We want a small folding camera drone for our gift range: a toy quadcopter for older kids and beginners, flown indoors or in a calm garden, with live 720p video on a phone. It has to work with the 2.4 GHz hand transmitter and the phone app that we already have. We sell it under our own brand and a contract factory builds it, about 60,000 a year. Any decent factory should be able to put it together without adjusting things by hand. It's a cheap product, so cost counts at every step.

Ready to fly, it should fit within 350 mm square. Folded, it has to go into a 130 x 130 x 210 mm gift box with the blades still on. Keep it under 160 g. It runs on one 3.7 V lithium cell, which the customer takes out without tools and charges on our USB lead (it takes a BT2.0 plug). I want 0.13 hours of hover from a charge, so just under 8 minutes, and no more than 30 W at full throttle.

People will crash it. When it drifts into a flat wall, a spinning blade shouldn't be the first thing to touch. It should get over a bump at walking pace, say 1.5 m/s, and take 10 N on any one arm, open or folded, from a bad landing or a careless hand. Blades, motors and whatever else gets knocked about should be replaceable with a small screwdriver, because we sell spares. And please make it hard to fit a blade in the wrong place: that's the classic reason for returns.

# The design

## What the limits mean in loads

I budget 128 g. At 3.7 V, 30 W is 8 A. The load cases are:

- Full throttle: thrust well above the weight.
- Hover: at least 0.13 h from a charge.
- A bad landing: 10 N up on one foot.
- A careless hand: 10 N inward on a folded arm.
- The nose meeting a chair leg at 1.5 m/s. If it stops in 2 mm, that is 1.5² / (2 × 0.002) = 560 m/s², so a 19.5 g cell pushes forward with 11 N.

## Folding into a tall box

The rotors stand 170 mm apart and are 138.8 mm across, which leaves 31 mm between tips. Each arm runs 172 mm from its hinge to the end of its guard.

| Choice | Taken | Alternative | Why it loses |
|---|---|---|---|
| Fold | Down, about level pins | Sideways, about upright pins | All arms swept back: 32 + 172 + 36 = 240 mm long, over 210 |
| Drive | 6 to 1 gears | Propeller on the motor shaft | At six times the speed the same power suits 138.8 × 6^-0.6 = 47 mm; thrust falls to about 104 g, below the weight |
| Gear seats | One carrier for motor and rotor | Seats in the arm's two halves | Tooth tips clear the roots by only 0.08 mm; the seam's error would eat it |

Folded down, with the blades turned along the arms, the craft is about 113 mm square and 200 mm high. Open, it is 325 mm square and 47 mm high and stands on its four motor cups, with the belly 4 mm off the ground.

Toward a flat wall the guards lead the blades by 8 mm. Guards 10 mm shorter would lead by 8 − 10 / √2 = 1 mm, and a tilt of 11° would put a blade first.

## Enough thrust from a cheap motor

I choose brushed coreless motors, 8.5 × 20 mm, which need one transistor each. At 2 A the motor turns at (3.7 − 2 × 0.33 Ω) / 0.77 mV s = 3,950 rad/s, so the rotor turns at 658 rad/s (6,280 rpm). With 0.2 A lost at no load and 90 % in the gears, the rotor gets 1.8 × 0.77 × 6 × 0.9 = 7.5 mN m, or 4.9 W. With a rotor efficiency of 0.42, that lifts about 55 g, 220 g for four.

Four motors at 2 A would take 8 A × 3.7 V = 29.6 W, and more on a fresh cell; with 1.5 W for the electronics that is over the limit. So the controller holds the motors to 30 − 1.5 = 28.5 W together, which leaves 220 × (28.5 / 29.6)^(2/3) = about 215 g of thrust.

Hover at 128 g needs 3.7 W of ideal power. Divided by 0.42 for the rotor, 0.9 for the gears and 0.52 for motor and switching, that is 19 W. Electronics add 1.5 W, so the cell gives 5.5 A. A 750 mAh cell lasts 0.136 h.

The gears are module 0.3, 9 and 54 teeth, 9.45 mm apart. The wheel's own post drives the propeller by two flats or three, according to its hand; the screw only holds it on. The rotor's 1.96 mm steel shaft runs in two oil-filled bushes 7.4 mm between centres, and its head takes the thrust.

## A hinge that doesn't droop or flap

Thrust presses each arm up against a lintel on its yoke, 8.6 mm above the pin. A sprung plunger drops into notches on the knuckle. With 8 N on 120° notches it holds 8 × tan 30° × 6.6 = 30 N mm before friction. An idle arm of about 20 g needs 0.2 × 75 = 15 N mm. Each notch lies 3° past its stop, so the spring keeps the arm pressed home.

For 10 N at a foot, the lintel takes 10 × 65.8 / 8.6 = 77 N, about 4 MPa on the arm's end face. The 2 mm pin sees 12 MPa in double shear. The slim part of the arm's upper half, taken alone as a channel of about 25 mm³, sees 10 × 46 / 25 = 18 MPa.

Folded, with 10 N at the rotor's axis, the root screw's boss meets a strutted pad on the lower shell with 10 × 75.2 / 8.3 = 91 N, about 9 MPa.

## Materials and tools

At 60,000 a year, moulds pay for themselves on every plastic piece. They ask for even walls near 1 mm, 0.7° of draft and few side cores.

| Pieces | Material | Process |
|---|---|---|
| Shells, cell bay, door, bezel, slider, arm bottoms, pod caps | ABS | Injection moulded |
| Cowl, nose plate, yokes, arm tops | ABS | Moulded, metallic paint |
| Guards, propellers, spinners | PP, which bends before it breaks | Moulded |
| Motor carrier | PA6-GF30, stiff when warm | Moulded, all bores from one tool half |
| Knuckle, pinion | PA6 | Moulded |
| Main gear, plunger | Acetal | Moulded |
| Lamp lens | PC | Moulded |
| Rotor shaft | Stainless 420 | Headed, hardened, ground |
| Hinge pin | Stainless 304 | Cut from wire, chamfered |
| Detent spring | Spring steel | Coiled |
| Flight board | FR4 | Four layers, reflowed |
| Pads | Foam | Die cut |

Motors, bushes, cell, camera, Wi-Fi board, lamps, plugs and tapping screws are bought.

## A cell that comes out by hand

The cell lies in the belly behind a slotted door with a sprung latch. Its plain end faces forward against a bulkhead, so the 11 N doesn't reach the protection board at the back. The BT2.0 pair lies on the door's free end and drops out on its leads when the door opens. Foam pads above the cell leave room for a tenth of swelling.

## Wires through a moving joint

Each arm carries a motor pair and a lamp pair over the hinge pin. Folding draws 6 mm from a loop in the body. The plugs pass through a 12.2 × 5 mm window in the yoke, so a motor can be changed with the hinge still pinned. Motor plugs carry 3.6 A. The controller holds a blocked motor to 3 A and stops all four after 0.3 s.

## Putting it together, and taking it apart

1. Press the bushes into the carrier, pass the shaft through them, press the wheel on to it, then push in the motor with its pinion.
2. Build the arm round the carrier and knuckle, and add guard and propeller.
3. Load spring and plunger into the yoke, set the arm in its cradles and press the pin to its shoulder.
4. Fit cowl, nose, camera and Wi-Fi board to the upper shell and screw the yokes on. Then fit flight board, plugs, cell bay, cell and door, and close the belly with eight screws.

The pressed seats of drive and hinge end on stops, so they need no gauge. The camera is bought with its lens focused and locked, because a loose lens would have to be focused by hand. One pip or two under the blades, and as many dimples in the belly beside each arm, pair the propellers with their places. Marks alone would let a wrong one fit, so each hand has its own key, at the cost of a second main gear: the white wheel's post has two flats and goes with the motor with red and blue leads, the black wheel's has three. On the wrong post a propeller stops 39 − 35.8 = 3.2 mm too high, and its screw doesn't bite.

A guard comes off with two screws and a propeller with one, under its push-on spinner. The nose plate is pressed on three pegs, 0.04 mm thicker than their holes; glued, it could only be replaced with its shell. A motor change also means opening the arm and the body.

## Check against the brief

| Target | Verdict |
|---|---|
| 350 mm square, open | Met: 325 mm |
| 130 × 130 × 210 mm, folded | Met: 113 × 113 × 200 mm, blades turned along the arms |
| Under 160 g | To be weighed: budget 128 g, but the pieces may come to about 143 g |
| 0.13 h of hover | To be tested: 0.136 h at 128 g, but only if the cell gives its whole 750 mAh; missed at 143 g (about 0.12 h) |
| 30 W | Not shown: motors held to 28.5 W by the controller and electronics at 1.5 W make exactly 30 W, with nothing to spare for errors in the shunts and the voltage reading; these must be worked out and the motors' limit lowered by as much |
| One 3.7 V cell, BT2.0, no tools | Met |
| 720p video, 2.4 GHz link | Camera met; pairing with the transmitter and app to be tested |
| Wall before blade | Met at first touch in level flight, by 8 mm, though a push can bend the guard by more; missed when tilted more than about 55° toward the wall |
| 1.5 m/s bump | To be tested |
| 10 N on an arm | Missed at a guard's tip, which may take a set from about 4 N, and where 10 N would overload the arm too; at the pod to be tested, with stops, pin and arm worked above |
| Spares by screwdriver | Met for blades, guards and arm halves; the push needed to change a motor is to be tested, and so is the nose plate's hold on its pegs |
| Blades in the right place | Met: marked, and a wrong one stops 3.2 mm too high to be screwed on |
| 60,000 a year, no adjusting by hand | Met: moulding suits the volume, pressed seats end on stops, and the camera comes focused |
| Low cost | Not costed: pieces, moulds and assembly to be priced before release |

Three weak spots stay open. For the thrust, a test must show that the craft still climbs and steers at 160 g on a nearly empty cell; if it doesn't, it needs stronger motors or less mass. The guards and arms are slim to save mass, and a guard may take a set from about 4 N at the tip. If the craft comes out at 143 g, thrust is only 215 / 143 = 1.5 times its weight, and at 160 g 1.34 times. The motor supply has no fuse or switch of its own, only the cell's protection and its plug, so the cell should be unplugged for storage.

## Live motors, soft guards and a short hover

None of these changes is in the model that follows yet; all of them hold up its release.

- Motors: a fuse each, its rating to be worked out for a blocked rotor, and one main transistor that the slide switch turns off.
- Guards: rails at least 10 / 4 = 2.5 times as strong, but only together with the arms, which would otherwise give way first.
- Arms: the slim part twice as strong, since 10 N at a guard's tip puts 10 × 152 / 25 = 61 MPa on it and ABS yields at about 40; hinge and stops to be tested at that load.
- Cell: larger, in a larger bay, within the 160 g. At that mass hover takes up to (19 × (160 / 128)^1.5 + 1.5) / 3.7 = 7.6 A, and 0.13 h of it 0.99 Ah.

design.py (build123d, millimetres) builds the pieces and their assembly, and ends with product, the parts list, where each made piece names the folder of its shop programs. Part 1 of 3:

FILE: design.py
"""Folding camera quadcopter: four geared rotors on arms that fold down about level pins."""

import functools
import math

from build123d import *


# The nose points to -y. Pieces of an arm are drawn with x outward from the craft's centre and z from the floor.
ARM_ANGLES = {"front left": 225, "front right": 315, "rear right": 45, "rear left": 135}
HANDS = dict(zip(ARM_ANGLES, "ABAB"))  # propeller A turns anticlockwise, seen from above, and its motor clockwise
PIPS, PIP_D, PIP_PITCH = {"A": 1, "B": 2}, 1.2, 2.6  # each hand's mark, under its blades and on the belly at its arms
ROTOR_SPACING = 170
ROTOR_X = ROTOR_SPACING / math.sqrt(2)
DRAFT = math.tan(math.radians(0.7))

# Screws
SCREW, PILOT, CLEAR, WELL = 1.7, 1.3, 1.9, 3.6
SMALL_SCREW, SMALL_PILOT, SMALL_CLEAR = 1.4, 1.1, 1.6
BOSS, WELL_BOSS = 3.6, 5.4

# Body
WALL, COVER = 1, 0.95  # the thinner wall is for the upper shell and the pods' covers
BELLY, BODY_SEAM, DECK = 4, 9, 22.6
FLOOR = BELLY + WALL
SOCKET_END = 42.4
UPPER_LEVELS = [  # z, half width at the waist, half length, half width of an arm socket
    (BODY_SEAM, 31, 33, 8.8), (10.8, 30.95, 32.96, 8.76), (13, 26.5, 32.92, 8.72), (21, 22.2, 32.8, 8.6), (DECK, 20.6, 32.2, 8.4)]
UPPER_ROOM = [(8, 29.9, 31.9, 7.7), (10.1, 29.86, 31.86, 7.66), (12.2, 25.65, 31.82, 7.62), (20.6, 21.15, 31.7, 7.5), (DECK - WALL, 20.1, 31.3, 7.4)]
LOWER_LEVELS = [(BELLY, 30.3, 32.5, 8.4), (4.9, 30.9, 32.9, 8.7), (BODY_SEAM, 31, 33, 8.8)]
KEEL_HALF, KEEL_END = 15.2, 34  # the raised middle, from nose to tail
SPINE_KNEE, SPINE_LEAN = 23.5, 0.29
SEAT_Z, SEAT_SLOPE = 31.2, 8.5  # the cowl's seat at y = 0, and its fall toward the tail
VALLEY_HALF, VALLEY_Y, VALLEY_Z = 7.3, 24.2, 23.6
BODY_SCREWS = [(i * 18.4, j * 27.8) for i in (-1, 1) for j in (-1, 1)]
BODY_SCREW_SEAT = 6.8
BODY_TABS = [(s * x, s * y, turn + 90 - 90 * s) for s in (1, -1) for x, y, turn in ((31 - COVER, -12, 0), (31 - COVER, 12, 0), (0, KEEL_END - COVER, 90))]  # x, y, angle
COWL_ROWS = [(-36, 10, 5.4), (-10, 10, 5.45), (8, 10, 5.45), (14, 9.7, 5.2), (18, 8.6, 4.6), (21, 6.5, 3.5), (23, 3.6, 2), (23.8, 0.9, 0.5)]  # y, half width, height
COWL_SCREWS, COWL_SCREW_SEAT = (-19, 10), WALL + 0.3
LENS_Z, LENS_D, LENS_PROUD, BEZEL_D, BEZEL_TUBE = 26, 11.4, 1, 15.4, 13.6
CAMERA_BOARD, CAMERA_DEPTH = 10, 10
NOSE_THICK, NOSE_PEG, NOSE_GRIP = 2.3, 2, 0.04
NOSE_PEGS = [(-10.8, -3), (10.8, -3), (0, -12)]
CHEEK_SCOOP, FLANK_SCOOP, GILL = (15.6, 22.6, -24), (13, -17, 1, 25.6), (17.6, 22.4, -17, -11)  # x, then y, then z of their edges
AERIAL_Y, AERIAL_D, AERIAL_TOP = 26.2, 2.2, 32.6
AERIAL_TURN_R, AERIAL_TURN = 3, (0.9, 2.6)  # a turn inside the tail, and its ends over the board: 30.7 of wire in all, a quarter wave at 2.44 GHz
BROW, BROW_WIDE = ((9.4, 9.2), (0, 12.4)), 0.8  # end and crown of the groove over the lens
BELLY_PIP_X = 25

# Cell bay and switch
CELL, POUCH = (25, 43, 8.5), 40  # size 852540: the pouch, and 3 more for its protection board
CELL_FRONT = -25.2  # its plain end lies forward, against the bulkhead
POUCH_Y = CELL_FRONT + POUCH / 2
SHOULDER_Y, SHOULDER_HALF, SHOULDER_LAP = CELL_FRONT + POUCH + 0.8, 9, 1.3  # ribs on roof and door stop the pouch behind, clear of its board
BAY_HALF, BAY_FRONT, BAY_REAR, BAY_ROOF, BAY_WALL = 13.3, -30.5, 26.1, 15.4, 0.9  # 10 high: room for a cell that has swollen by a tenth
BULKHEAD_HALF, BUTTRESSES = 10.6, (-8, 0, 8)
BAY_CUP, BAY_KEY_X, BAY_KEY_Y = 5.6, 9, 12
HATCH_HALF, HATCH_FRONT, HATCH_REAR = 12.8, -29.7, 27.1
DOOR_PEG, DOOR_Y, DOOR_THICK, DOOR_OPEN = 2, -27.4, 1.4, 95
DOOR_Z, DOOR_HALF, DOOR_END, CELL_Z = FLOOR + DOOR_PEG / 2, HATCH_HALF - 0.2, HATCH_REAR - 0.3, BELLY + DOOR_THICK
DOOR_SLOTS, DOOR_SLOT_PITCH, DOOR_SLOT = 7, 5, (12, 2.6)
VENTS, VENT_PITCH, VENT_X, BAY_VENTS = 7, 3, 23, (-10.5, -5.5, 5.5, 10.5)
CELL_PAD, CELL_PAD_PITCH, BAROMETER_PAD, PAD_CORNER = (14, 5, 2), 28, (5, 5, 1.5), 1  # squeezed 25 and 30 %
LATCH_HALF, LATCH_THICK, LATCH_GAP, LATCH_BEND_Z, LATCH_TAB = 4.5, 1.4, 1.8, 13.9, 0.8  # 4 N at the tab free it
LATCH_SILL, LATCH_BARB, LATCH_PRESS = DOOR_END + LATCH_GAP + LATCH_THICK + 0.2, 0.7, 8  # the edge that the barb hooks over, how far, and the degrees that free it
SWITCH_X, SWITCH_Y, SWITCH_TRAVEL, SWITCH_PITCH = 9.3, 30, 2, 2.5
LEAD_PLUG = (0, 21.9, CELL_Z + 1.9)  # the cell's plug and its socket lie on the door at its free end, and drop out when it opens

# Boards; the flight board hangs with its parts downward
BOARD_Z, BOARD_THICK = BAY_ROOF + BAY_WALL + 2, 0.8
BOARD_OUTLINE = [(12.3, -22), (21, -13.3), (21, 13.3), (13.5, 20.8), (13.5, 32.2)]
BOARD_SCREWS = [(i * 10.5, j * 18) for i in (-1, 1) for j in (-1, 1)]
SOCKET_X, MOTOR_SOCKET_Y, LAMP_SOCKET_Y = 17.9, 9.6, 2.9
SIGNAL_PITCH = MOTOR_PITCH = 1.25
VIDEO_SOCKET, BAROMETER = (-9, 30), (0, -13.5)
MOTOR_PLUG, LAMP_PLUG, VIDEO_PLUG = (5.3, 4.2, 5.3, 0), (4.25, 3.2, 4.2, -0.45), (5.5, 3.2, 4.2, -0.45)  # Molex Micro-Lock Plus and PicoBlade; the last is the body's offset from its pins
SUPPLY_PADS = [(-5.5, -19.3), (-1.5, -19.3)]
SUPPLY_GRIPS, SUPPLY_LEAD = [(5.4, 22.5), (6.9, 24)], 1.2  # the leads are threaded through these holes, which take the pull off their solder
VIDEO_Z, VIDEO_SIZE = 22.4, (18, 29, 0.8)
VIDEO_SCREWS = [(6.3, -11.5), (-6.3, 11.5)]
VIDEO_PEGS = [(-x, y) for x, y in VIDEO_SCREWS]

# Hinge
PIN_X, PIN_Z, PIN_D, PIN_GRIP, PIN_LENGTH, PIN_POINT, FOLD = 45, 14.5, 2, 0.03, 17.5, 0.3, 90
PIN_SEAT, PUNCH_HOLE = -8.5, 1.2  # the pin is pressed home on this shoulder in the far cheek
YOKE_BACK, YOKE_FACE, YOKE_HALF, YOKE_GAP = 42.5, 47.5, 9.2, 6.2
YOKE_SHOULDER, YOKE_CROWN, YOKE_LINTEL = 23.4, 25.8, 22  # open, the arm's end face bears on the lintel
BOX_BACK, BOX_FACE, BOX_HALF = 37.3, 38.5, 7.25
YOKE_SCREWS = [(35, -2.8), (35, 2.8)]
YOKE_SCREW_SEAT = 23.6
KEEL_SCREW_X, KEEL_SCREW_SEAT, YOKE_KEEL = 31.5, 6, 7.2
LEAD_WINDOW = (12.2, 5)  # the plugs pass through it, beside the cam, with the hinge pinned
HUB_D, CRADLE_IN, LEAD_IN = 4.8, 4.9, 0.3  # the knuckle's hub is pushed into a cradle on each cheek, which lines it up for the pin
CAM_R, CAM_THICK, BALL_R, BALL_SEAT, NOTCH_ANGLE = 6, 3, 1.4, 6.6, 120
DETENT_PAST = 3  # degrees by which each notch lies past its stop, so that the plunger holds the arm against it
PLUNGER_D, PLUNGER_NOSE, PLUNGER_LENGTH = 4, 0.4, 6.9
PLUNGER_FLAT = 1.6  # from its axis; the gate's scar lies on this flat, clear of the bore
SPRING_D, SPRING_WIRE, SPRING_FITTED, SPRING_FREE = 3.6, 0.45, 6, 9
SPRING_X = PIN_X - BALL_SEAT - PLUNGER_LENGTH - SPRING_FITTED
TENON_END, TENON_HALF, TENON_HIGH = 56.5, 4.2, 6

# Arm and pod
SKIN, SEAM, POD_FLOOR = 1, 14, 11.8
ARM_ROWS = [  # x, half width at the seam, half width of the spine, top, bottom
    (YOKE_FACE - 7, 6, 5.8, 24.4, 8.5), (50.5, 6, 5.8, 24.5, 8.5), (56, 5.95, 5.7, 24.4, 9.4), (58.5, 5.4, 4.8, 22.8, 11),
    (61, 4.85, 3.7, 21.2, 11.9), (65, 4.8, 3.5, 21, 12), (90, 4.8, 3.5, 21, 12), (106, 5.1, 3.9, 23.5, 12)]
POD_ROWS = [  # z, radius, x of the tail, half width of the tail
    (13, 12.55, 96.2, 4.2), (17, 12.35, 97, 4.15), (21, 11.8, 98.4, 4.1), (25.5, 10.6, 100.6, 4), (32, 7.9, 105, 3.7)]
CREST_ROWS = [(90, 2.2, 20.5), (94, 2.4, 21.3), (97, 2.4, 23), (99.5, 2.3, 25.7), (101.5, 2.1, 28.1), (103.6, 1.9, 29.6)]  # x, half width, top: the spine sweeps up the pod's tail
POD_TOP, CAP_CROWN, CAP_TOP = 29.8, 31.2, 32.4
CAP_CEILING, CAP_NECK = 29.4, 5
CHIN_X, CHIN_R, CHIN_HALF, CHIN_TOP, CHIN_BOTTOM = 130.4, 4.4, 6.2, 19.6, 8.8
CUP_D = 12.5
CUP_VENTS, MOTOR_RIBS = (0, 90, 270), (45, 135, 225, 315)  # angles round the motor
RING_X = 75
ROOT_SCREW_X, NECK_SCREW_X, CHIN_SCREW_X = 53.5, 93, 131.4
ROOT_SCREW_SEAT, ARM_SCREW_SEAT = 10.2, 12.6
HEEL_Z = 7.2  # folded, the root screw's boss stands with this end on an anvil of the lower shell
ANVIL_X, ANVIL_HALF = PIN_X - (PIN_Z - HEEL_Z), 2.8
GUARD_SCREWS, GUARD_BOSS_TOP = [(115.6, -6.9), (115.6, 6.9)], 15.3
CARRIER_SCREWS, CARRIER_BOSS, CARRIER_PILOT = [(122, -6.4), (122, 6.4)], 3.2, 1.2

# Lamp under the arm
LENS_FROM, LENS_TO, LENS_HALF = 66, 86, 1.8
LAMP_D, LAMP_HIGH, LAMP_LEG = 3, 5.2, 0.8
LAMP_X, LAMP_Z = (LENS_FROM + LENS_TO) / 2, 18.5  # it stands nose down between two jaws of the lens
LENS_SEAT, LENS_TOP, LENS_JAW = 13, 14, 15.8  # of its end tabs, and the jaws' top
FLUTES, FLUTE_PITCH = 7, 2.8
SPAR_FROM, SPAR_WEB, SPAR_TO = TENON_END + 0.3, 60, 103  # stiffeners beside its window, from the tenon into the pod; a web joins them to the wall
SPAR_IN, SPAR_OUT, SPAR_TOP = 2.4, 3.4, SEAM + 0.9

# Guard
RAIL_OUT, RAIL_WIDE, RAIL_HIGH = 13.3, 3.2, 3.5
GUARD_ROOT, GUARD_SHOULDER, GUARD_KNEE, GUARD_TIP, GUARD_TOP = 97.5, 116, 187.5, 217.3, 34.8  # the tips lead the blades by 8 toward a flat wall
GUARD_Z, GUARD_BOW = POD_FLOOR - RAIL_HIGH, (205, 19)
GUARD_PLATE, GUARD_PLATE_END = 1.4, ROTOR_X + 4.4  # under the pod
CHANNEL_FROM, CHANNEL_TO, CHANNEL_WALL = 170, 212, 0.9  # the rails are cored from below where they are bent least

# Drive
MODULE, PINION_TEETH, WHEEL_TEETH, SHIFT, BACKLASH = 0.3, 9, 54, 0.45, 0.07
RATIO = WHEEL_TEETH / PINION_TEETH
MOTOR_X = ROTOR_X - MODULE * (PINION_TEETH + WHEEL_TEETH) / 2
MOTOR_D, MOTOR_LENGTH, MOTOR_SHAFT, MOTOR_Z = 8.5, 20, 1, 23
MOTOR_TIP = 5  # its shaft stands out so far, and is pressed to the floor of the pinion's bore
PINION_Z, PINION_WIDE, WHEEL_Z, WHEEL_WIDE = 23.7, 3, 24, 2
PINION_BORE = MOTOR_Z + MOTOR_TIP - PINION_Z
PINION_HIGH = PINION_BORE + 0.7
SHAFT_D, JOURNAL_D, STEM_D, SHAFT_POINT, SHAFT_HEAD_D, SHAFT_HEAD = 2, 1.96, 1.9, 0.2, 3.6, 0.8
BUSH_D, BUSH_LENGTH, BUSH_LEAD, BUSH_GRIP, FLANGE_D, FLANGE = 3.5, 3, 0.3, 0.04, 4.5, 0.5
LOWER_BUSH_Z, UPPER_BUSH_Z = 14.2, 24.6  # the flanges' running faces; the upper bush reaches up into the wheel, under the mesh
END_PLAY = 0.3  # left when the wheel is pressed on until the shaft's tip meets the shoulder in its bore
SHAFT_Z, SHAFT_TOP = LOWER_BUSH_Z - END_PLAY / 2, 34.6  # the head's running face, and the tip
JOURNAL_LENGTH, KNURL = UPPER_BUSH_Z - LOWER_BUSH_Z + END_PLAY, (11.5, 17)
MOTOR_GRIP, MOTOR_LIP_X, TOWER_BORE = 0.08, MOTOR_X - 2.2, 4.9
SLEEVE_BORE, SLEEVE_WALL = MOTOR_D + 0.2, 0.9
SLEEVE_RIBS, SLEEVE_RIB_WIDE = (0, 110, 250), 1  # these grip the motor, the first toward the rotor; the sleeve bends between them, so a hand pushes the motor in
WHEEL_WEB, WHEEL_HOLES, WHEEL_HOLE_D, WHEEL_HOLE_CIRCLE = 1, 6, 2.2, 9
WHEEL_GATES = [(WHEEL_HOLE_CIRCLE / 2 * math.cos(math.radians(a)), WHEEL_HOLE_CIRCLE / 2 * math.sin(math.radians(a))) for a in (30, 150, 270)]
CARRIER_Z, CARRIER_BOSS_TOP = 15.5, 17.4
POST_R, POST_TOP, POST_PLAY, FLATS, FLATS_Z = 1.9, 39, 0.05, 3, 35.5  # the wheel's post drives the propeller by its flats, and takes its screw
KEYS = {"A": (0, 180), "B": (90, 210, 330)}  # the ways that the flats face; neither hand of propeller goes on the other's post

# Propeller
HUB_Z, HUB_R, HUB_HIGH, SPIGOT_D, SPIGOT_HIGH, SPINNER_TOP = 33, 4.1, 7.2, 5.6, 2.2, 47.2
HEAD_ROOM, BLADE_PIP_Y = 3.5, 12
BLADE_ROWS = [  # radius; leading edge x, z; trailing edge x, z; thickness. z from the hub's underside
    (2.4, -2.2, 5.9, 2.2, 2.9, 1.7), (6, -3.4, 6.5, 3.3, 2.7, 1.5), (12, -4.5, 7.1, 4.1, 2.5, 1.3), (20, -5.8, 7.5, 4.9, 2.5, 1.2),
    (28, -7.1, 7.6, 6.1, 2.8, 1.1), (36, -7.9, 7.7, 7.3, 3.5, 1), (44, -8, 7.8, 7.6, 4.1, 1), (52, -7.4, 7.7, 7.3, 4.5, 0.95),
    (58, -6.5, 7.6, 6.6, 4.7, 0.9), (63, -5.5, 7.5, 5.6, 5, 0.9), (66.5, -4.2, 7.3, 4.2, 5.4, 0.85), (68.6, -2.6, 7, 2.6, 5.9, 0.8), (69.4, -1.2, 6.7, 1.2, 6.2, 0.8)]
BLADE_LAND, CAMBER, BLADE_SECTIONS, HUB_WIDEST = 0.6, 0.045, 36, 4.4

BASE = (Align.CENTER, Align.CENTER, Align.MIN)
HANG = (Align.CENTER, Align.CENTER, Align.MAX)


# ---------------------------------------------------------------- forms shared by the pieces

def both_sides(points):
    """A closed outline from its half at +x."""
    return [*points, *[(-x, y) for x, y in reversed(points)]]


def pin_row(count, pitch):
    return [(k - (count - 1) / 2) * pitch for k in range(count)]


def ring(points, z, radius=0):
    """A closed outline at height z, its corners rounded."""
    face = Face(Wire.make_polygon([(x, y, z) for x, y in points]))
    return (face.fillet_2d(radius, face.vertices()) if radius else face).outer_wire()


def box_ring(x0, x1, y0, y1, z, radius=0):
    return ring([(x0, y0), (x1, y0), (x1, y1), (x0, y1)], z, radius)


def ruled(*wires):
    return Solid.make_loft(list(wires), ruled=True)


def slab(x0, x1, y0, y1, z0, z1):
    return Solid.make_box(x1 - x0, y1 - y0, z1 - z0, Plane((x0, y0, z0)))


def rib(x0, x1, y0, y1, end, root, radius=0):
    """A drafted block that has these sizes at its free end and grows toward its root."""
    g = abs(root - end) * DRAFT
    return ruled(box_ring(x0, x1, y0, y1, end, radius), box_ring(x0 - g, x1 + g, y0 - g, y1 + g, root, radius and radius + g))


def post(x, y, d, end, root):
    """A drafted boss or core pin, d across at its free end."""
    high = abs(root - end)
    return Solid.make_cone(d / 2, d / 2 + high * DRAFT, high, Plane((x, y, end), z_dir=(0, 0, root - end)))


def pin(x, y, d, z0, z1):
    return Solid.make_cylinder(d / 2, abs(z1 - z0), Plane((x, y, min(z0, z1))))


def turned(points, x=0, y=0):
    """A body of revolution about an upright axis, from (radius, z) points."""
    return Pos(x, y) * Solid.revolve(Face(Wire.make_polygon([(r, 0, z) for r, z in points])), 360, Axis.Z)


def pilot(x, y, d, mouth, floor):
    """A blind hole for a tapping screw or a pressed part, with its lead-in."""
    way = math.copysign(1, floor - mouth)
    return turned([(0, mouth - way), (d / 2 + 0.3, mouth - way), (d / 2 + 0.3, mouth), (d / 2, mouth + 0.3 * way), (d / 2, floor), (0, floor)], x, y)


def cored_pilot(x, y, d, mouth, floor):
    """The same from below, cored up to the wall by a drafted pin that is d across in the middle of the thread."""
    r = lambda z: d / 2 + (mouth + 3 - z) * DRAFT
    return turned([(0, mouth - 1), (d / 2 + 0.3, mouth - 1), (d / 2 + 0.3, mouth), (r(mouth + 0.3), mouth + 0.3), (r(floor), floor), (0, floor)], x, y)


def locating_tab(x, y, turn, floor, seam):
    """A rib on a wall whose inside passes through x, y. It rises past the seam with a lead-in, and centres the other half."""
    low = rib(-1.2, 0.3, -0.5, 0.5, seam, floor - 0.2)
    high = ruled(box_ring(-1.2, -0.15, -0.5, 0.5, seam), box_ring(-1.19, -0.17, -0.49, 0.49, seam + 0.5), box_ring(-1.18, -0.4, -0.48, 0.48, seam + 1))
    return Pos(x, y) * Rot(0, 0, turn) * low.fuse(high)


def screw_well(x, y, below, seat, top):
    """The recess for a screw's head, entered from below, and its clearance hole."""
    return turned([(0, below), (WELL / 2 + (seat - below) * DRAFT, below), (WELL / 2, seat), (CLEAR / 2, seat), (CLEAR / 2, top), (0, top)], x, y)


def even(rows, count):
    """Rows at even steps on curves through the given ones that never overshoot them."""
    steps = [math.hypot(b[0] - a[0], max(abs(v - u) for u, v in zip(a[1:], b[1:]))) for a, b in zip(rows, rows[1:])]
    rates = [[(v - u) / h for u, v in zip(a, b)] for a, b, h in zip(rows, rows[1:], steps)]
    slopes = [rates[0], *([2 * p * q / (p + q) if p * q > 0 else 0 for p, q in zip(a, b)] for a, b in zip(rates, rates[1:])), rates[-1]]
    out = []
    for i in range(count):
        s, k = i * sum(steps) / (count - 1), 0
        while k < len(steps) - 1 and s > steps[k]:
            s, k = s - steps[k], k + 1
        t, h = s / steps[k], steps[k]
        out.append([(1 + 2 * t) * (1 - t) ** 2 * a + t * (1 - t) ** 2 * h * p + t * t * (3 - 2 * t) * b + t * t * (t - 1) * h * q
                    for a, b, p, q in zip(rows[k], rows[k + 1], slopes[k], slopes[k + 1])])
    return out


def arch(poles):
    """A smooth section guided by its poles and closed by a straight line."""
    curve = Edge.make_bspline(poles, [0] * 3 + list(range(len(poles) - 2)) + [len(poles) - 3] * 3, 3)
    return Wire([curve, Edge.make_line(poles[-1], poles[0])])


def at_arms(*shapes):
    return [Rot(0, 0, a) * s for a in ARM_ANGLES.values() for s in shapes]


# ---------------------------------------------------------------- body

def body_ring(z, waist, length, half, end):
    """The body's plan: a rectangle with an arm socket at each corner."""
    k = math.sqrt(2)
    corner = [(length - half * k, length), ((end - half) / k, (end + half) / k), ((end + half) / k, (end - half) / k), (waist, waist - half * k)]
    face = Face(ring(both_sides([(x, -y) for x, y in corner] + corner[::-1]), z))
    return face.fillet_2d(3, [v for v in face.vertices() if abs(abs(v.X) - waist) < 1e-6]).outer_wire()


SEAT = Location((0, 0, SEAT_Z), (-SEAT_SLOPE, 0, 0))


@functools.cache
def upper_skin(wall=0):
    """The upper shell's outside, or with a wall the room that far inside it."""
    t = wall / WALL
    levels = [[a + (b - a) * t for a, b in zip(*pair)] for pair in zip(UPPER_LEVELS, UPPER_ROOM)]
    deck = ruled(*[body_ring(*row, SOCKET_END + 2 * t - (row[0] - BODY_SEAM) * DRAFT) for row in levels])
    spine = []
    for z, lean in ((BODY_SEAM - wall, 0), (SPINE_KNEE - 0.2 * wall, 0), (40, (40 - SPINE_KNEE + 0.2 * wall) * SPINE_LEAN)):
        inset = wall + (z - BODY_SEAM) * DRAFT
        spine.append(box_ring(lean + inset - KEEL_HALF, KEEL_HALF - inset - lean, inset - KEEL_END, KEEL_END - inset, z))
    spine = ruled(*spine).split(Plane(SEAT).offset(-wall), Keep.BOTTOM)
    spine = spine.fillet(1.6 - wall, [e for e in spine.edges() if e.length > 30 and abs((SEAT.inverse() * Pos(e.center())).position.Z + wall) < 0.01])
    spine = spine.cut(rib(-VALLEY_HALF - wall, VALLEY_HALF + wall, VALLEY_Y - wall, 40, VALLEY_Z - wall, 40))
    return deck.fuse(spine)


def scoops(grow=0):
    """Three-cornered scoops beside the nose, and a long one in each flank of the spine."""
    def corner(side, g, z):
        inner, outer, tip = CHEEK_SCOOP
        return ring([(side * (inner - g), tip + 3.9 * g), (side * (inner - g), -KEEL_END - 3 - g), (side * (outer + 1.7 * g), -KEEL_END - 3 - g)], z, 0.4 + g)
    x, front, rear, floor = FLANK_SCOOP
    flanks = [rib(*sorted((s * (x - grow), s * (x + 4 + grow))), front - grow, rear + grow, floor - grow, 36, 0.5 + grow) for s in (-1, 1)]
    return [*flanks, *[ruled(corner(s, grow, DECK - 2 - grow), corner(s, grow + 0.1, DECK + 1)) for s in (-1, 1)]]


def upper_openings():
    """Vents and holes that the cavity's steel forms."""
    inner, outer, front, rear = GILL
    gills = [ruled(*[ring([(s * (inner - g), front - g), (s * (outer + g), front - g), (s * (inner - g), rear + g)], z, 0.5) for z, g in ((19, 0), (24, 0.1))]) for s in (-1, 1)]
    notches = at_arms(rib(BOX_BACK - 0.1, 46, -BOX_HALF - 0.2, BOX_HALF + 0.2, DECK - 2, DECK + 1))
    holes = [post(0, y * math.cos(math.radians(SEAT_SLOPE)), 2.2, 24, 40) for y in COWL_SCREWS]
    return [*gills, *notches, *holes, post(0, AERIAL_Y, AERIAL_D + 0.2, 21, 25)]


def nose_holes(depth=2):
    """Holes through the front wall, formed by a side core."""
    front = Plane((0, -KEEL_END - 1, LENS_Z), x_dir=(1, 0, 0), z_dir=(0, 1, 0)).location
    return [front * pin(0, 0, BEZEL_TUBE + 0.1, 0, 1 + depth), *[front * pin(x, -up, NOSE_PEG - NOSE_GRIP, 0, 1 + depth) for x, up in NOSE_PEGS]]


def make_upper_shell():
    under_seat = lambda y: SEAT_Z - y * math.tan(math.radians(SEAT_SLOPE)) - 1.2 * WALL
    board_top, video_top, camera_y = BOARD_Z + BOARD_THICK, VIDEO_Z + VIDEO_SIZE[2], CAMERA_DEPTH - LENS_PROUD - KEEL_END
    bosses = [*[post(x, y, BOSS, BODY_SEAM, 30) for x, y in BODY_SCREWS],
              *[post(x, y, BOSS, board_top, 40) for x, y in BOARD_SCREWS],
              *[post(x, y, 3.2, video_top, 40) for x, y in VIDEO_SCREWS],
              *[post(x, y, 2, video_top, 40).fuse(turned([(0, VIDEO_Z - 0.6), (0.45, VIDEO_Z - 0.6), (0.73, VIDEO_Z - 0.1), (0.75, video_top), (0, video_top)], x, y)) for x, y in VIDEO_PEGS],
              *at_arms(*[post(x, y, 3.2, 18.2, 24) for x, y in YOKE_SCREWS]),
              *[SEAT * turned([(0, -COWL_SCREW_SEAT), (2, -COWL_SCREW_SEAT), (3, 0), (0, 0)], 0, y) for y in COWL_SCREWS],
              *[rib(x - 0.45, x + 0.45, SWITCH_Y + 1, KEEL_END, board_top, 40) for x in (SWITCH_X, VIDEO_SOCKET[0])],  # these back the board at the switch and the video plug
              *[rib(x - 0.5, x + 0.5, camera_y - 0.3, camera_y + 1.2, LENS_Z + CAMERA_BOARD / 2 + 0.2, 40) for x in (-4, 4)]]  # these two keep the camera upright
    with BuildPart() as shell:
        add(upper_skin())
        add([ruled(*[ring([(s * 14, 24.5 + 2 * g), (s * (20.4 - 2 * g), 32 - g), (s * 14, 32 - g)], z) for z, g in ((DECK - 0.2, 0), (DECK + 1.5, 0.4))]) for s in (-1, 1)])  # tail shoulders
        add(upper_skin(COVER).cut(*scoops(COVER), *bosses), mode=Mode.SUBTRACT)
        add([*scoops(), *upper_openings(), *nose_holes()], mode=Mode.SUBTRACT)
        add([cored_pilot(x, y, PILOT, BODY_SEAM, DECK - WALL - 2 * (y < 0)) for x, y in BODY_SCREWS], mode=Mode.SUBTRACT)
        add([cored_pilot(x, y, PILOT, board_top, under_seat(y)) for x, y in BOARD_SCREWS], mode=Mode.SUBTRACT)
        add([cored_pilot(x, y, SMALL_PILOT, video_top, under_seat(y)) for x, y in VIDEO_SCREWS], mode=Mode.SUBTRACT)
        add(at_arms(*[pin(x, y, SMALL_PILOT, 18, DECK) for x, y in YOKE_SCREWS]), mode=Mode.SUBTRACT)
    return shell.part


@functools.cache
def lower_skin(wall=0):
    """The lower shell's outside, or with a wall the room that far inside it."""
    lifts = (wall, 0.4 * wall, wall)
    rows = [(z + lift, waist - wall * k, length - wall * k, half - wall * k) for (z, waist, length, half), lift, k in zip(LOWER_LEVELS, lifts, (0.7, 1, 1))]
    tub = ruled(*[body_ring(*row, SOCKET_END - 4.6 * wall - (BODY_SEAM - row[0]) * DRAFT) for row in rows])
    keel = ruled(*[box_ring(i - KEEL_HALF, KEEL_HALF - i, i - KEEL_END, KEEL_END - i, row[0]) for row, i in zip(rows, (0.5 + 0.7 * wall, 0.1 + wall, wall))])
    swing = rib(BOX_BACK - 0.6 - wall, 46, -7.4 - wall, 7.4 + wall, 11, 3)  # room for the folded arm
    return tub.fuse(keel).cut(*at_arms(swing))


def lower_openings():
    # Hatch, notch for the latch, switch slot and vents
    hatch = rib(-HATCH_HALF, HATCH_HALF, HATCH_FRONT, HATCH_REAR, FLOOR + 0.4, BELLY - 0.5)
    notch = rib(-LATCH_HALF - 0.4, LATCH_HALF + 0.4, HATCH_REAR - 1, LATCH_SILL, FLOOR + 0.4, BELLY - 0.5, 0.3)
    slot = rib(SWITCH_X - 2.5, SWITCH_X + 2.5, SWITCH_Y - 1.5, SWITCH_Y + 1.5, FLOOR + 0.4, BELLY - 0.5, 0.3)
    vents = [rib(x - 4, x + 4, y - 0.7, y + 0.7, FLOOR + 0.4, BELLY - 0.5, 0.6) for x in (-VENT_X, VENT_X) for y in pin_row(VENTS, VENT_PITCH)]
    return [hatch, notch, slot, *vents]


def lower_wells():
    return [*[screw_well(x, y, BELLY - 1, BODY_SCREW_SEAT, BODY_SEAM) for x, y in BODY_SCREWS], *at_arms(screw_well(KEEL_SCREW_X, 0, BELLY - 1, KEEL_SCREW_SEAT, YOKE_KEEL))]


def bay_keys():
    """Ribs with a lead-in round the cell bay's foot; they set the door's hinge from the hatch."""
    key = ruled(box_ring(0.08, 1.8, -0.5, 0.5, FLOOR - 0.2), box_ring(0.1, 1.78, -0.48, 0.48, FLOOR + 1.2), box_ring(0.45, 1.77, -0.47, 0.47, FLOOR + 2))
    ends = [*[(x, BAY_FRONT - BAY_WALL, 270) for x in (-BAY_KEY_X, BAY_KEY_X)], (-BAY_KEY_X, BAY_REAR + BAY_WALL + 0.05, 90)]
    sides = [(s * (BAY_HALF + BAY_WALL), y, 90 - 90 * s) for s in (-1, 1) for y in (-BAY_KEY_Y, BAY_KEY_Y)]
    return [Pos(x, y) * Rot(0, 0, turn) * key for x, y, turn in (*ends, *sides)]


def anvil():
    """The folded arm's stop: a pad in the wall, with two struts back to the boss that is screwed to the yoke."""
    pad = rib(BOX_BACK - 1.1, ANVIL_X - (BODY_SEAM - BELLY) * DRAFT, -ANVIL_HALF, ANVIL_HALF, BELLY, BODY_SEAM)
    return [pad, *[rib(KEEL_SCREW_X + 1.4, BOX_BACK - 1.2, *sorted((s * (ANVIL_HALF - 0.9), s * ANVIL_HALF)), BODY_SEAM, FLOOR - 0.2) for s in (-1, 1)]]


def make_lower_shell():
    with BuildPart() as shell:
        add(lower_skin())
        add(lower_skin(WALL), mode=Mode.SUBTRACT)
        add([post(x, y, WELL_BOSS, BODY_SEAM, FLOOR - 0.3) for x, y in BODY_SCREWS])
        add(at_arms(post(KEEL_SCREW_X, 0, WELL_BOSS, YOKE_KEEL, FLOOR - 0.3)))  # the yokes stand on these
        add([*[locating_tab(*tab, FLOOR, BODY_SEAM) for tab in BODY_TABS], *bay_keys(), *at_arms(*anvil())])
        add([*lower_wells(), *lower_openings()], mode=Mode.SUBTRACT)
        add([Rot(0, 0, a) * post(BELLY_PIP_X, y, PIP_D, BELLY + 0.25, BELLY - 1) for name, a in ARM_ANGLES.items() for y in pin_row(PIPS[HANDS[name]], PIP_PITCH)], mode=Mode.SUBTRACT)
    return shell.part


@functools.cache
def cowl_skin(wall=0):
    rows = COWL_ROWS if not wall else [(y - wall * (max(y - 8, 0) / 15 + (y < -30)), half - 1.1 * wall, high - 1.1 * wall) for y, half, high in COWL_ROWS[:-1]]
    sections = []
    for y, half, high in even(rows, 26):
        side = [(half * 1.01, -0.6 - wall), (half, 0.25 * high), (0.78 * half, 0.8 * high), (0.3 * half, high)]
        sections.append(arch([(x, y, z) for x, z in both_sides(side)]))
    return Solid.make_loft(sections)


COWL_FRONT = Plane(SEAT.inverse() * Plane.XZ.offset(KEEL_END - 0.1).location)


def make_cowl():
    with BuildPart() as cowl:
        add(cowl_skin())
        add(cowl_skin(SKIN).cut(*[post(0, y, BOSS, -3, 7) for y in COWL_SCREWS]), mode=Mode.SUBTRACT)
        split(bisect_by=Plane.XY)
        split(bisect_by=COWL_FRONT, keep=Keep.BOTTOM)
        add([pilot(0, y, PILOT, 0, 4.45) for y in COWL_SCREWS], mode=Mode.SUBTRACT)
    return cowl.part


def make_nose():
    """The shield round the lens; z points forward from the body's front wall."""
    with BuildPart() as nose:
        with BuildSketch():
            with BuildLine():
                edge = Polyline((6.8, -11.4), (7.8, -8.6), (10.2, -7.6), (11, -9.6), (13, -10), (14, -8), (14, 2.6), (12.3, 5), (12.1, 10.4))
                mirror(edge, Plane.YZ)
                ThreePointArc((12.1, 10.4), (0, 15.3), (-12.1, 10.4))
                ThreePointArc((6.8, -11.4), (0, -15.8), (-6.8, -11.4))
            make_face()
        extrude(amount=1.3, taper=8)
        with BuildSketch(Plane.XY.offset(1.3)):  # the raised face
            with BuildLine():
                edge = Polyline((6.3, -11), (7.2, -7.8), (9.3, -4), (9.3, 7.6), (11.5, 8.6), (11.5, 10.1))
                mirror(edge, Plane.YZ)
                ThreePointArc((11.5, 10.1), (0, 14.7), (-11.5, 10.1))
                ThreePointArc((6.3, -11), (0, -15.2), (-6.3, -11))
            make_face()
        extrude(amount=NOSE_THICK - 1.3, taper=20)
        with BuildSketch(Plane.XY.offset(NOSE_THICK)):
            with BuildLine(mode=Mode.PRIVATE):
                (x, y), crown = BROW
                brow = ThreePointArc((x, y), crown, (-x, y))
            SlotArc(brow, BROW_WIDE)
        extrude(amount=-0.35, mode=Mode.SUBTRACT)
        add([rib(s * 11.5 - 0.5, s * 11.5 + 0.5, -7.2, 5.5, 1.9, 1, 0.4) for s in (-1, 1)])
        add([turned([(0, -2.2), (0.7, -2.2), (NOSE_PEG / 2, -1.8), (NOSE_PEG / 2, 0), (0, 0)], x, y) for x, y in NOSE_PEGS])
        add(turned([(0, 0), (8.7, 0), (8.7, 0.9), (BEZEL_D / 2 + 0.1, 0.9), (BEZEL_D / 2 + 0.1, 3), (0, 3)]), mode=Mode.SUBTRACT)
    return nose.part


def make_bezel():
    with BuildPart() as bezel:
        with BuildSketch(Plane.XZ):
            Polygon((LENS_D / 2 + 0.2, -2.1), (BEZEL_TUBE / 2 - 0.3, -2.1), (BEZEL_TUBE / 2, -1.7), (BEZEL_TUBE / 2, 0), (8.6, 0), (8.6, 0.9), (BEZEL_D / 2, 0.9),
                    (BEZEL_D / 2, 2.2), (6.8, 2.2), (LENS_D / 2 - 0.3, LENS_PROUD + 0.6), (LENS_D / 2 - 0.3, LENS_PROUD), (LENS_D / 2 + 0.04, LENS_PROUD), (LENS_D / 2 + 0.04, -1.8), align=None)
        revolve(axis=Axis.Z)
    return bezel.part


def bay_block(inset):
    """The cell bay's room, or with a negative inset its outside."""
    g = (BAY_ROOF - FLOOR) * DRAFT
    low, high = FLOOR - max(inset + BAY_WALL, 0), BAY_ROOF - inset
    return ruled(*[box_ring(i - BAY_HALF, BAY_HALF - i, BAY_FRONT + i, BAY_REAR - i, z, 0.6 - inset) for z, i in ((low, inset), (high, inset + g))])


def bay_openings():
    leads = rib(0.8, 7.6, 21.4, 25.2, BAY_ROOF - 0.5, 17, 0.6)  # passes the supply socket
    return [leads, *[rib(x - 1.5, x + 1.5, POUCH_Y - 9, POUCH_Y + 10, BAY_ROOF - 0.5, 17, 1.4) for x in BAY_VENTS]]


def bay_notches():
    """Bearings for the door's pegs, the ledge that the door shuts against, and room for its latch."""
    pegs = rib(-16, 16, DOOR_Y - DOOR_PEG / 2 - 0.1, DOOR_Y + DOOR_PEG / 2 + 0.1, DOOR_Z + DOOR_PEG / 2 + 0.2, FLOOR - 1)
    ledge = slab(-HATCH_HALF - 0.1, HATCH_HALF + 0.1, BAY_REAR - 1, BAY_REAR + 2, FLOOR - 1, CELL_Z + 0.25)
    return [pegs, ledge, rib(-LATCH_HALF - 0.4, LATCH_HALF + 0.4, BAY_REAR - 1.5, BAY_REAR + 2, BAY_ROOF + BAY_WALL, FLOOR - 1)]


def make_cell_bay():
    front, curl_top = CELL_FRONT - 0.15, 2 * DOOR_Z - BELLY
    with BuildPart() as bay:
        add(bay_block(-BAY_WALL))
        add([post(x, y, BAY_CUP, BOARD_Z, BAY_ROOF + 0.3) for x, y in BOARD_SCREWS])  # these stand under the board, round its screws' heads
        add(bay_block(0), mode=Mode.SUBTRACT)
        add(rib(-BULKHEAD_HALF, BULKHEAD_HALF, front - BAY_WALL, front, CELL_Z + 0.4, BAY_ROOF))  # takes the pouch's whole end in a crash
        add([rib(x - BAY_WALL / 2, x + BAY_WALL / 2, BAY_FRONT - 0.3, front - 0.4, curl_top + 0.4, BAY_ROOF) for x in BUTTRESSES])
        add(rib(-SHOULDER_HALF, SHOULDER_HALF, SHOULDER_Y, SHOULDER_Y + 1.2, CELL_Z + CELL[2] - SHOULDER_LAP, BAY_ROOF))
        add([post(x, y, WELL + 0.1, BAY_ROOF + BAY_WALL, BOARD_Z) for x, y in BOARD_SCREWS], mode=Mode.SUBTRACT)
        add(bay_openings(), mode=Mode.SUBTRACT)
        add(bay_notches(), mode=Mode.SUBTRACT)
    return bay.part


def latch_bow(grow, low):
    """Side view of the gap in the latch's bow, grown by so much and run down to low."""
    a, b, lean = DOOR_END - grow, DOOR_END + LATCH_GAP + grow, 0.3
    with BuildSketch(Plane.YZ) as bow:
        with BuildLine():
            legs = Polyline((a + lean, LATCH_BEND_Z), (a, DOOR_Z), (a, low), (b, low), (b, DOOR_Z), (b - lean, LATCH_BEND_Z))
            ThreePointArc(legs @ 1, ((a + b) / 2, LATCH_BEND_Z + (b - a) / 2 - lean), legs @ 0)
        make_face()
    return bow.sketch


def make_cell_door():
    """Its latch is a bow with the barb level with the door, so that bending the door can't unhook it."""
    curl, leg, tip = DOOR_Z - BELLY, DOOR_END + LATCH_GAP + LATCH_THICK / 2, LATCH_SILL + LATCH_BARB
    with BuildPart() as door:
        extrude(latch_bow(LATCH_THICK, BELLY - LATCH_TAB), amount=LATCH_HALF, both=True)
        with BuildSketch(Plane.YZ):
            Polygon((leg, FLOOR + 0.05), (tip, FLOOR + 0.05), (tip, DOOR_Z), (leg, DOOR_Z + 3.2), align=None)
        extrude(amount=LATCH_HALF, both=True)
        extrude(latch_bow(0, 0), amount=LATCH_HALF, both=True, mode=Mode.SUBTRACT)
        add(rib(0.15 - LATCH_HALF, LATCH_HALF - 0.15, 20, 35, DOOR_Z + 0.15 / DRAFT, DOOR_Z).fuse(slab(-9, 9, DOOR_END + 1, 35, 0, BELLY), slab(-9, 9, 20, 35, BELLY, DOOR_Z)), mode=Mode.INTERSECT)
        with BuildSketch(Plane.YZ):
            with Locations((DOOR_Y, DOOR_Z)):
                Circle(curl)
                Circle(curl - DOOR_THICK, mode=Mode.SUBTRACT)
                Rectangle(curl, curl, align=Align.MAX, mode=Mode.INTERSECT)
            with Locations((DOOR_Y, BELLY)):
                Rectangle(DOOR_END - DOOR_Y, DOOR_THICK, align=Align.MIN)
        extrude(amount=DOOR_HALF, both=True)
        for side in (-1, 1):
            with BuildSketch(Plane.YZ.offset(side * DOOR_HALF)):
                with Locations((DOOR_Y, DOOR_Z)):
                    Circle(curl)
                    Rectangle(curl, curl, align=(Align.MIN, Align.MAX))
            extrude(amount=-side * 1.5)
            with BuildSketch(Plane.YZ.offset(side * DOOR_HALF)):
                with Locations((DOOR_Y, DOOR_Z)):
                    Circle(DOOR_PEG / 2)
            extrude(amount=side * 1.8)
        add(rib(-SHOULDER_HALF, SHOULDER_HALF, SHOULDER_Y, SHOULDER_Y + 1, CELL_Z + SHOULDER_LAP, CELL_Z - 0.2))
        with BuildSketch(Plane.XY.offset(BELLY)):
            with Locations((0, POUCH_Y)):
                with GridLocations(0, DOOR_SLOT_PITCH, 1, DOOR_SLOTS):
                    SlotOverall(*DOOR_SLOT)
        extrude(amount=DOOR_THICK, mode=Mode.SUBTRACT)
    return door.part


def make_slider():
    with BuildPart() as slider:
        add(rib(-3.6, 3.6, -2, 2, 1, 0, 0.5))
        add(rib(-1.2, 1.2, -1.2, 1.2, -WALL - 0.9, 0, 0.3))
        add(rib(-2.05, 2.05, -1.8, 1.8, 7.7, 0.5, 0.5))
        add(rib(-1.1, 1.1, -0.85, 0.85, 4.5, 8.2), mode=Mode.SUBTRACT)
    return slider.part


# ---------------------------------------------------------------- hinge

def across(x, points):
    """A closed outline in the plane at x, from its half at +y."""
    return Wire.make_polygon([(x, y, z) for y, z in both_sides(points)])


def yoke_ring(x, inset):
    half, low, high = YOKE_HALF - inset, BELLY + inset, YOKE_SHOULDER - 0.6 * inset
    legs = Wire.make_polygon([(x, half, high), (x, half, low), (x, -half, low), (x, -half, high)], close=False)
    return Wire([*legs.edges(), Edge.make_three_point_arc((x, -half, high), (x, 0, YOKE_CROWN - inset), (x, half, high))])


def yoke_pocket():
    g = 10 * DRAFT
    return ruled(across(BOX_FACE, [(YOKE_GAP, -9), (YOKE_GAP, YOKE_LINTEL)]), across(BOX_FACE + 10, [(YOKE_GAP + g, -9), (YOKE_GAP + g, YOKE_LINTEL + g)]))


def cradles():
    """A rib along each cheek, its end hollowed to the knuckle's hub."""
    ribs = [ruled(*[Wire.make_polygon([(x, s * y, PIN_Z + z) for y, z in ((CRADLE_IN + g, g - 2.2), (YOKE_GAP + 0.4, g - 2.2), (YOKE_GAP + 0.4, 2.2 - g), (CRADLE_IN + g, 2.2 - g))])
                    for x, g in ((BOX_FACE - 0.2, 0), (PIN_X - 1.9, 0.07))]) for s in (-1, 1)]
    return [r.cut(ALONG_PIN * pin(0, 0, HUB_D + 0.3, -9, 9)) for r in ribs]


def leg_pockets():
    """Below the box the legs are cored from behind."""
    return [ruled(*[across(x, [(YOKE_HALF - 1.1 - g, BELLY + 1.1 + g), (YOKE_HALF - 1.1 - g, BODY_SEAM - 0.1 - g)]) for x, g in ((YOKE_BACK - 0.1, 0), (YOKE_FACE - 1.6, 0.05))])]


def pin_bore(out=YOKE_HALF + 1):
    """Through the near cheek, with a lead-in, to a shoulder in the far one; a punch reaches the pin from there."""
    r = (PIN_D - PIN_GRIP) / 2
    return ALONG_PIN * turned([(0, -YOKE_HALF - 0.5), (PUNCH_HOLE / 2, -YOKE_HALF - 0.5), (PUNCH_HOLE / 2, PIN_SEAT), (r, PIN_SEAT), (r, YOKE_HALF - LEAD_IN), (r + LEAD_IN, YOKE_HALF), (r + LEAD_IN, out), (0, out)])


ALONG_DETENT = Location((0, 0, PIN_Z), (0, 90, 0))
ALONG_PIN = Location((PIN_X, 0, PIN_Z), (-90, 0, 0))


def yoke_screw_holes(top=26):
    return [turned([(0, DECK), (SMALL_CLEAR / 2, DECK), (SMALL_CLEAR / 2, YOKE_SCREW_SEAT), (1.45, YOKE_SCREW_SEAT), (1.5, top), (0, top)], x, y) for x, y in YOKE_SCREWS]


def make_yoke():
    g = (YOKE_BACK - BOX_BACK) * DRAFT
    with BuildPart() as yoke:
        add(ruled(yoke_ring(YOKE_BACK, 0), yoke_ring(YOKE_FACE - 0.5, 0.06), yoke_ring(YOKE_FACE, 0.5)))
        add(ruled(across(YOKE_BACK, [(BOX_HALF, BODY_SEAM), (BOX_HALF, DECK + 0.3)]), across(BOX_BACK, [(BOX_HALF - g, BODY_SEAM + g), (BOX_HALF - g, DECK + 0.3)])))
        add(ruled(*[across(x, [(half, DECK), (half - 0.1, DECK + 0.5), (half - 1.4, top)]) for x, half, top in ((YOKE_BACK, 8.4, 24.3), (33, 7, 24.1), (30.6, 6.2, 23.4))]))
        add(ALONG_DETENT * post(0, 0, 6.2, SPRING_X - WALL, BOX_BACK + 0.1))
        add([post(KEEL_SCREW_X, 0, 3.4, YOKE_KEEL, PIN_Z - 2), rib(KEEL_SCREW_X, BOX_BACK + 0.1, -0.5, 0.5, BODY_SEAM + 0.2, PIN_Z - 2)])  # takes the screw from below
        add([yoke_pocket(), ALONG_DETENT * post(0, 0, PLUNGER_D - 0.12, SPRING_X, BOX_FACE + 1)], mode=Mode.SUBTRACT)
        add(ALONG_DETENT * turned([(0, BOX_FACE - 0.5), (PLUNGER_D / 2 - 0.1, BOX_FACE - 0.5), (PLUNGER_D / 2 + 0.4, BOX_FACE), (0, BOX_FACE)]), mode=Mode.SUBTRACT)
        add(ruled(*[across(x, [(half, -9), (half, YOKE_LINTEL - 0.3)]) for x, half in ((YOKE_FACE - 0.6, YOKE_GAP), (YOKE_FACE, YOKE_GAP + 0.6))]), mode=Mode.SUBTRACT)  # the fork's lead-in
        add(cradles())
        add(leg_pockets(), mode=Mode.SUBTRACT)
        with BuildSketch(Plane.YZ.offset(BOX_BACK)):  # window for the leads
            with Locations((0, YOKE_LINTEL - 0.1 - LEAD_WINDOW[1] / 2)):
                RectangleRounded(*LEAD_WINDOW, 0.4)
            with Locations((0, PIN_Z)):
                Circle(3.3, mode=Mode.SUBTRACT)
        extrude(amount=BOX_FACE - BOX_BACK, mode=Mode.SUBTRACT)
        add([pin_bore(), *yoke_screw_holes(), pilot(KEEL_SCREW_X, 0, PILOT, YOKE_KEEL, KEEL_SCREW_SEAT + 5.5)], mode=Mode.SUBTRACT)
    return yoke.part


def make_knuckle():
    """Hub, detent cam and tenon; the pin runs along y through the origin."""
    flank, bore, face_y = math.radians(NOTCH_ANGLE / 2), PIN_D / 2 + 0.1, YOKE_GAP - 0.1
    apex = (BALL_SEAT * math.sin(flank - math.radians(DETENT_PAST)) - BALL_R) / math.sin(flank)
    end, screw = TENON_END - PIN_X, ROOT_SCREW_X - PIN_X
    with BuildPart() as knuckle:
        with BuildSketch(Plane.XZ):
            Circle(CAM_R)
            with Locations((YOKE_FACE - PIN_X - 0.2, 0)):
                Rectangle(CAM_R, 2 * CAM_R, align=(Align.MIN, Align.CENTER), mode=Mode.SUBTRACT)
            with PolarLocations(apex, 2, 180 - DETENT_PAST, 2 * (FOLD + 2 * DETENT_PAST)):
                Polygon((0, 0), (2, -2 * math.tan(flank)), (2, 2 * math.tan(flank)), align=None, mode=Mode.SUBTRACT)
        extrude(amount=CAM_THICK / 2, both=True)
        for side in (-1, 1):
            face = Plane.XZ.location if side < 0 else Plane.XZ.location * Rot(180, 0, 0)
            add(face * turned([(0, 0), (HUB_D / 2 + face_y * DRAFT, 0), (HUB_D / 2, face_y - LEAD_IN), (HUB_D / 2 - LEAD_IN, face_y), (0, face_y)]))
            add(face * rib(0, end, -TENON_HIGH / 2 + TENON_HALF * DRAFT, TENON_HIGH / 2 - TENON_HALF * DRAFT, TENON_HALF, 0))
            add(face * rib(3.3, screw - 2.1, -1.7, 1.7, 1, TENON_HALF + 1, 0.5), mode=Mode.SUBTRACT)
            add(face * rib(screw - 3, end - 1, -1.6, 1.6, 2.2, TENON_HALF + 1, 0.5), mode=Mode.SUBTRACT)
            add(face * pilot(0, 0, 2 * bore, face_y, 0), mode=Mode.SUBTRACT)
        add(pin(screw, 0, CLEAR, -4, 4), mode=Mode.SUBTRACT)
    return knuckle.part


def make_plunger():
    """The origin is the centre of its ball nose."""
    with BuildPart() as plunger:
        with BuildSketch(Plane.XZ):
            with BuildLine():
                Polyline((BALL_R, 0), (PLUNGER_D / 2, -PLUNGER_NOSE), (PLUNGER_D / 2 - 0.07, 0.3 - PLUNGER_LENGTH), (PLUNGER_D / 2 - 0.2, -PLUNGER_LENGTH), (1.25, -PLUNGER_LENGTH), (1.1, -PLUNGER_LENGTH - 1.8), (0, -PLUNGER_LENGTH - 1.8), (0, BALL_R))
                RadiusArc((0, BALL_R), (BALL_R, 0), BALL_R)
            make_face()
        revolve(axis=Axis.Z)
        add([rib(PLUNGER_FLAT, PLUNGER_D, -PLUNGER_D / 2, PLUNGER_D / 2, -PLUNGER_NOSE, end) for end in (0, -PLUNGER_LENGTH)], mode=Mode.SUBTRACT)
    return plunger.part


def make_detent_spring():
    with BuildPart() as spring:
        Cylinder(SPRING_D / 2, SPRING_FITTED, align=BASE)
        Cylinder(SPRING_D / 2 - SPRING_WIRE, SPRING_FITTED, align=BASE, mode=Mode.SUBTRACT)
    return spring.part


def make_hinge_pin():
    with BuildPart() as hinge_pin:
        Cylinder(PIN_D / 2, PIN_LENGTH)
        chamfer(hinge_pin.edges().filter_by(GeomType.CIRCLE), PIN_POINT)
    return hinge_pin.part

# ---------------------------------------------------------------- arm

@functools.cache
def arm_tube(side, wall=0):
    """The arm above (1) or below (-1) its seam, or the room that far inside it; it runs on a little past the seam."""
    rows, sections = even(ARM_ROWS, 29), []
    for k, (x, half, spine, top, bottom) in enumerate(rows):
        a, b = rows[max(k - 1, 0)], rows[min(k + 1, len(rows) - 1)]
        thick = wall * math.hypot(1, (b[3 if side > 0 else 4] - a[3 if side > 0 else 4]) / (b[0] - a[0]))
        half, spine, past = half - wall, spine - wall, 0.5 + 0.6 * wall
        if side > 0:
            high, ledge = top - SEAM - thick, 2.1 - 0.8 * wall
            poles = [(half + 0.02, -past), (half - 0.02, 0.4 * ledge), (half - 0.07, 0.85 * ledge), (0.5 * (half + spine), ledge), (spine + 0.08, 1.1 * ledge), (spine + 0.04, 0.42 * high), (spine - 0.02, 0.62 * high), (spine - 0.12, 0.87 * high), (0.55 * spine, high)]
        else:
            deep = SEAM - bottom - thick
            poles = [(half + 0.03, past), (half - 0.03, -0.45 * deep), (half - 0.4 - 0.1 * deep, -deep), (0.5 * half, -deep)]
        sections.append(arch([(x, y, SEAM + z) for y, z in both_sides(poles)]))
    return Solid.make_loft(sections)


def pod_ring(z, radius, tail, half, inset=0):
    """A drop shape: round about the rotor, drawn out over the motor to a blunt tail."""
    r, centre, corner = 2, Vector(ROTOR_X, 0, z), Vector(tail + 2, half - 2, z)
    way = corner - centre
    turn = math.atan2(way.Y, way.X) - math.acos((radius - r) / way.length)
    on = lambda c, size, a, s: (c.X + (size - inset) * math.cos(a), s * (c.Y + (size - inset) * math.sin(a)), z)
    bend = lambda s: [on(corner, r, a, s) for a in (turn, (turn + math.pi) / 2, math.pi)]
    return Wire([Edge.make_three_point_arc(on(centre, radius, turn, -1), on(centre, radius, 0, 1), on(centre, radius, turn, 1)),
                 Edge.make_line(on(centre, radius, turn, 1), bend(1)[0]), Edge.make_three_point_arc(*bend(1)), Edge.make_line(bend(1)[2], bend(-1)[2]),
                 Edge.make_three_point_arc(*bend(-1)[::-1]), Edge.make_line(bend(-1)[0], on(centre, radius, turn, -1))])


@functools.cache
def pod(inset=0):
    rows = even(POD_ROWS, 8)
    rows[0][0] -= 0.2 * inset
    rows[-1][0] += 0.02 * inset
    return Solid.make_loft([pod_ring(*row, inset * (1 + 0.15 * k / 7)) for k, row in enumerate(rows)])


def chin(end):
    """The oval lobe for the pod's outer screw."""
    rows = [(SEAM + (end - SEAM) * rise, size) for rise, size in ((-0.06, 1), (0.25, 0.96), (0.52, 0.86), (0.76, 0.69), (0.93, 0.46), (1, 0.2))]
    return Solid.make_loft([Wire([Edge.make_ellipse(CHIN_HALF * size, CHIN_R * size, Plane((CHIN_X, 0, z), x_dir=(0, 1, 0), z_dir=(0, 0, 1)))]) for z, size in rows])


def crest(wall=0):
    rows = [(x, half - wall, top - 1.5 * wall) for x, half, top in even(CREST_ROWS, 10)]
    return Solid.make_loft([arch([(x, y, z) for y, z in both_sides([(half + 0.3, 18), (half + 0.1, (19 + top) / 2), (half, top - 0.3), (0.5 * half, top)])]) for x, half, top in rows])


def make_arm_top():
    tenon_top = PIN_Z + TENON_HIGH / 2
    end_wall = slab(40, YOKE_FACE + SKIN, -8, 8, 10, 26).cut(rib(39, 50, -TENON_HALF - 0.1, TENON_HALF + 0.1, 21.2, 9))
    bosses = [post(ROOT_SCREW_X, 0, BOSS, tenon_top, 26), post(NECK_SCREW_X, 0, 2 * SCREW, SEAM - 2, 24), post(CHIN_SCREW_X, 0, BOSS, SEAM - 2, 28),
              rib(YOKE_FACE + 0.5, ROOT_SCREW_X, -0.6, 0.6, YOKE_LINTEL - 0.6, 26),  # backs the face that stops the open arm
              *[rib(x - 0.5, x + 0.5, -0.5, 0.5, LENS_TOP, 24) for x in (LENS_FROM - 1, LENS_TO + 1)]]  # these two hold the lamp lens down
    with BuildPart() as top:
        add([arm_tube(1), pod(), crest(), chin(CHIN_TOP)])
        add(arm_tube(1, SKIN).fuse(pod(COVER), crest(SKIN)).cut(end_wall, *bosses), mode=Mode.SUBTRACT)
        add(slab(YOKE_FACE, 140, -20, 20, SEAM, POD_TOP), mode=Mode.INTERSECT)
        add(slab(RING_X - 0.3, RING_X + 0.3, -6, 6, 19.6, 24).cut(arm_tube(1, 0.2)), mode=Mode.SUBTRACT)
        add([pilot(ROOT_SCREW_X, 0, PILOT, tenon_top, 22.9), pilot(NECK_SCREW_X, 0, PILOT, SEAM, 19.2), pilot(CHIN_SCREW_X, 0, PILOT, SEAM, 18.2)], mode=Mode.SUBTRACT)
    return top.part


@functools.cache
def dish(wall=0):
    """The pod's underside and the motor cup, or the room that far inside them."""
    _, radius, tail, half = POD_ROWS[0]
    levels = ((POD_FLOOR + wall, 1.1 + 0.35 * wall), (SEAM - 0.7 + 0.3 * wall, 0.07 + 0.93 * wall), (SEAM + 0.8 + wall, 0.9 * wall))
    plate = ruled(*[pod_ring(z, radius, tail, half, inset) for z, inset in levels])
    r = CUP_D / 2 - wall
    cup = turned([(0, wall), (r - 1.1 + 0.6 * wall, wall), (r - 0.2, 1 + 0.4 * wall), (r, POD_FLOOR + 1.5), (0, POD_FLOOR + 1.5)], MOTOR_X)
    return plate.fuse(cup)


def arm_openings():
    """The lamp window and the cup's vents, which the cavity's steel forms."""
    vents = [Pos(MOTOR_X, 0) * Rot(0, 0, a) * rib(2.6, 7, -0.7, 0.7, 3.4, -1) for a in CUP_VENTS]
    return [rib(LENS_FROM - 0.1, LENS_TO + 0.1, -LENS_HALF - 0.1, LENS_HALF + 0.1, SEAM - 0.7, 11), *vents]


def arm_screw_wells():
    return [screw_well(ROOT_SCREW_X, 0, 6, ROOT_SCREW_SEAT, PIN_Z - TENON_HIGH / 2), *[screw_well(x, 0, 8, ARM_SCREW_SEAT, SEAM) for x in (NECK_SCREW_X, CHIN_SCREW_X)]]
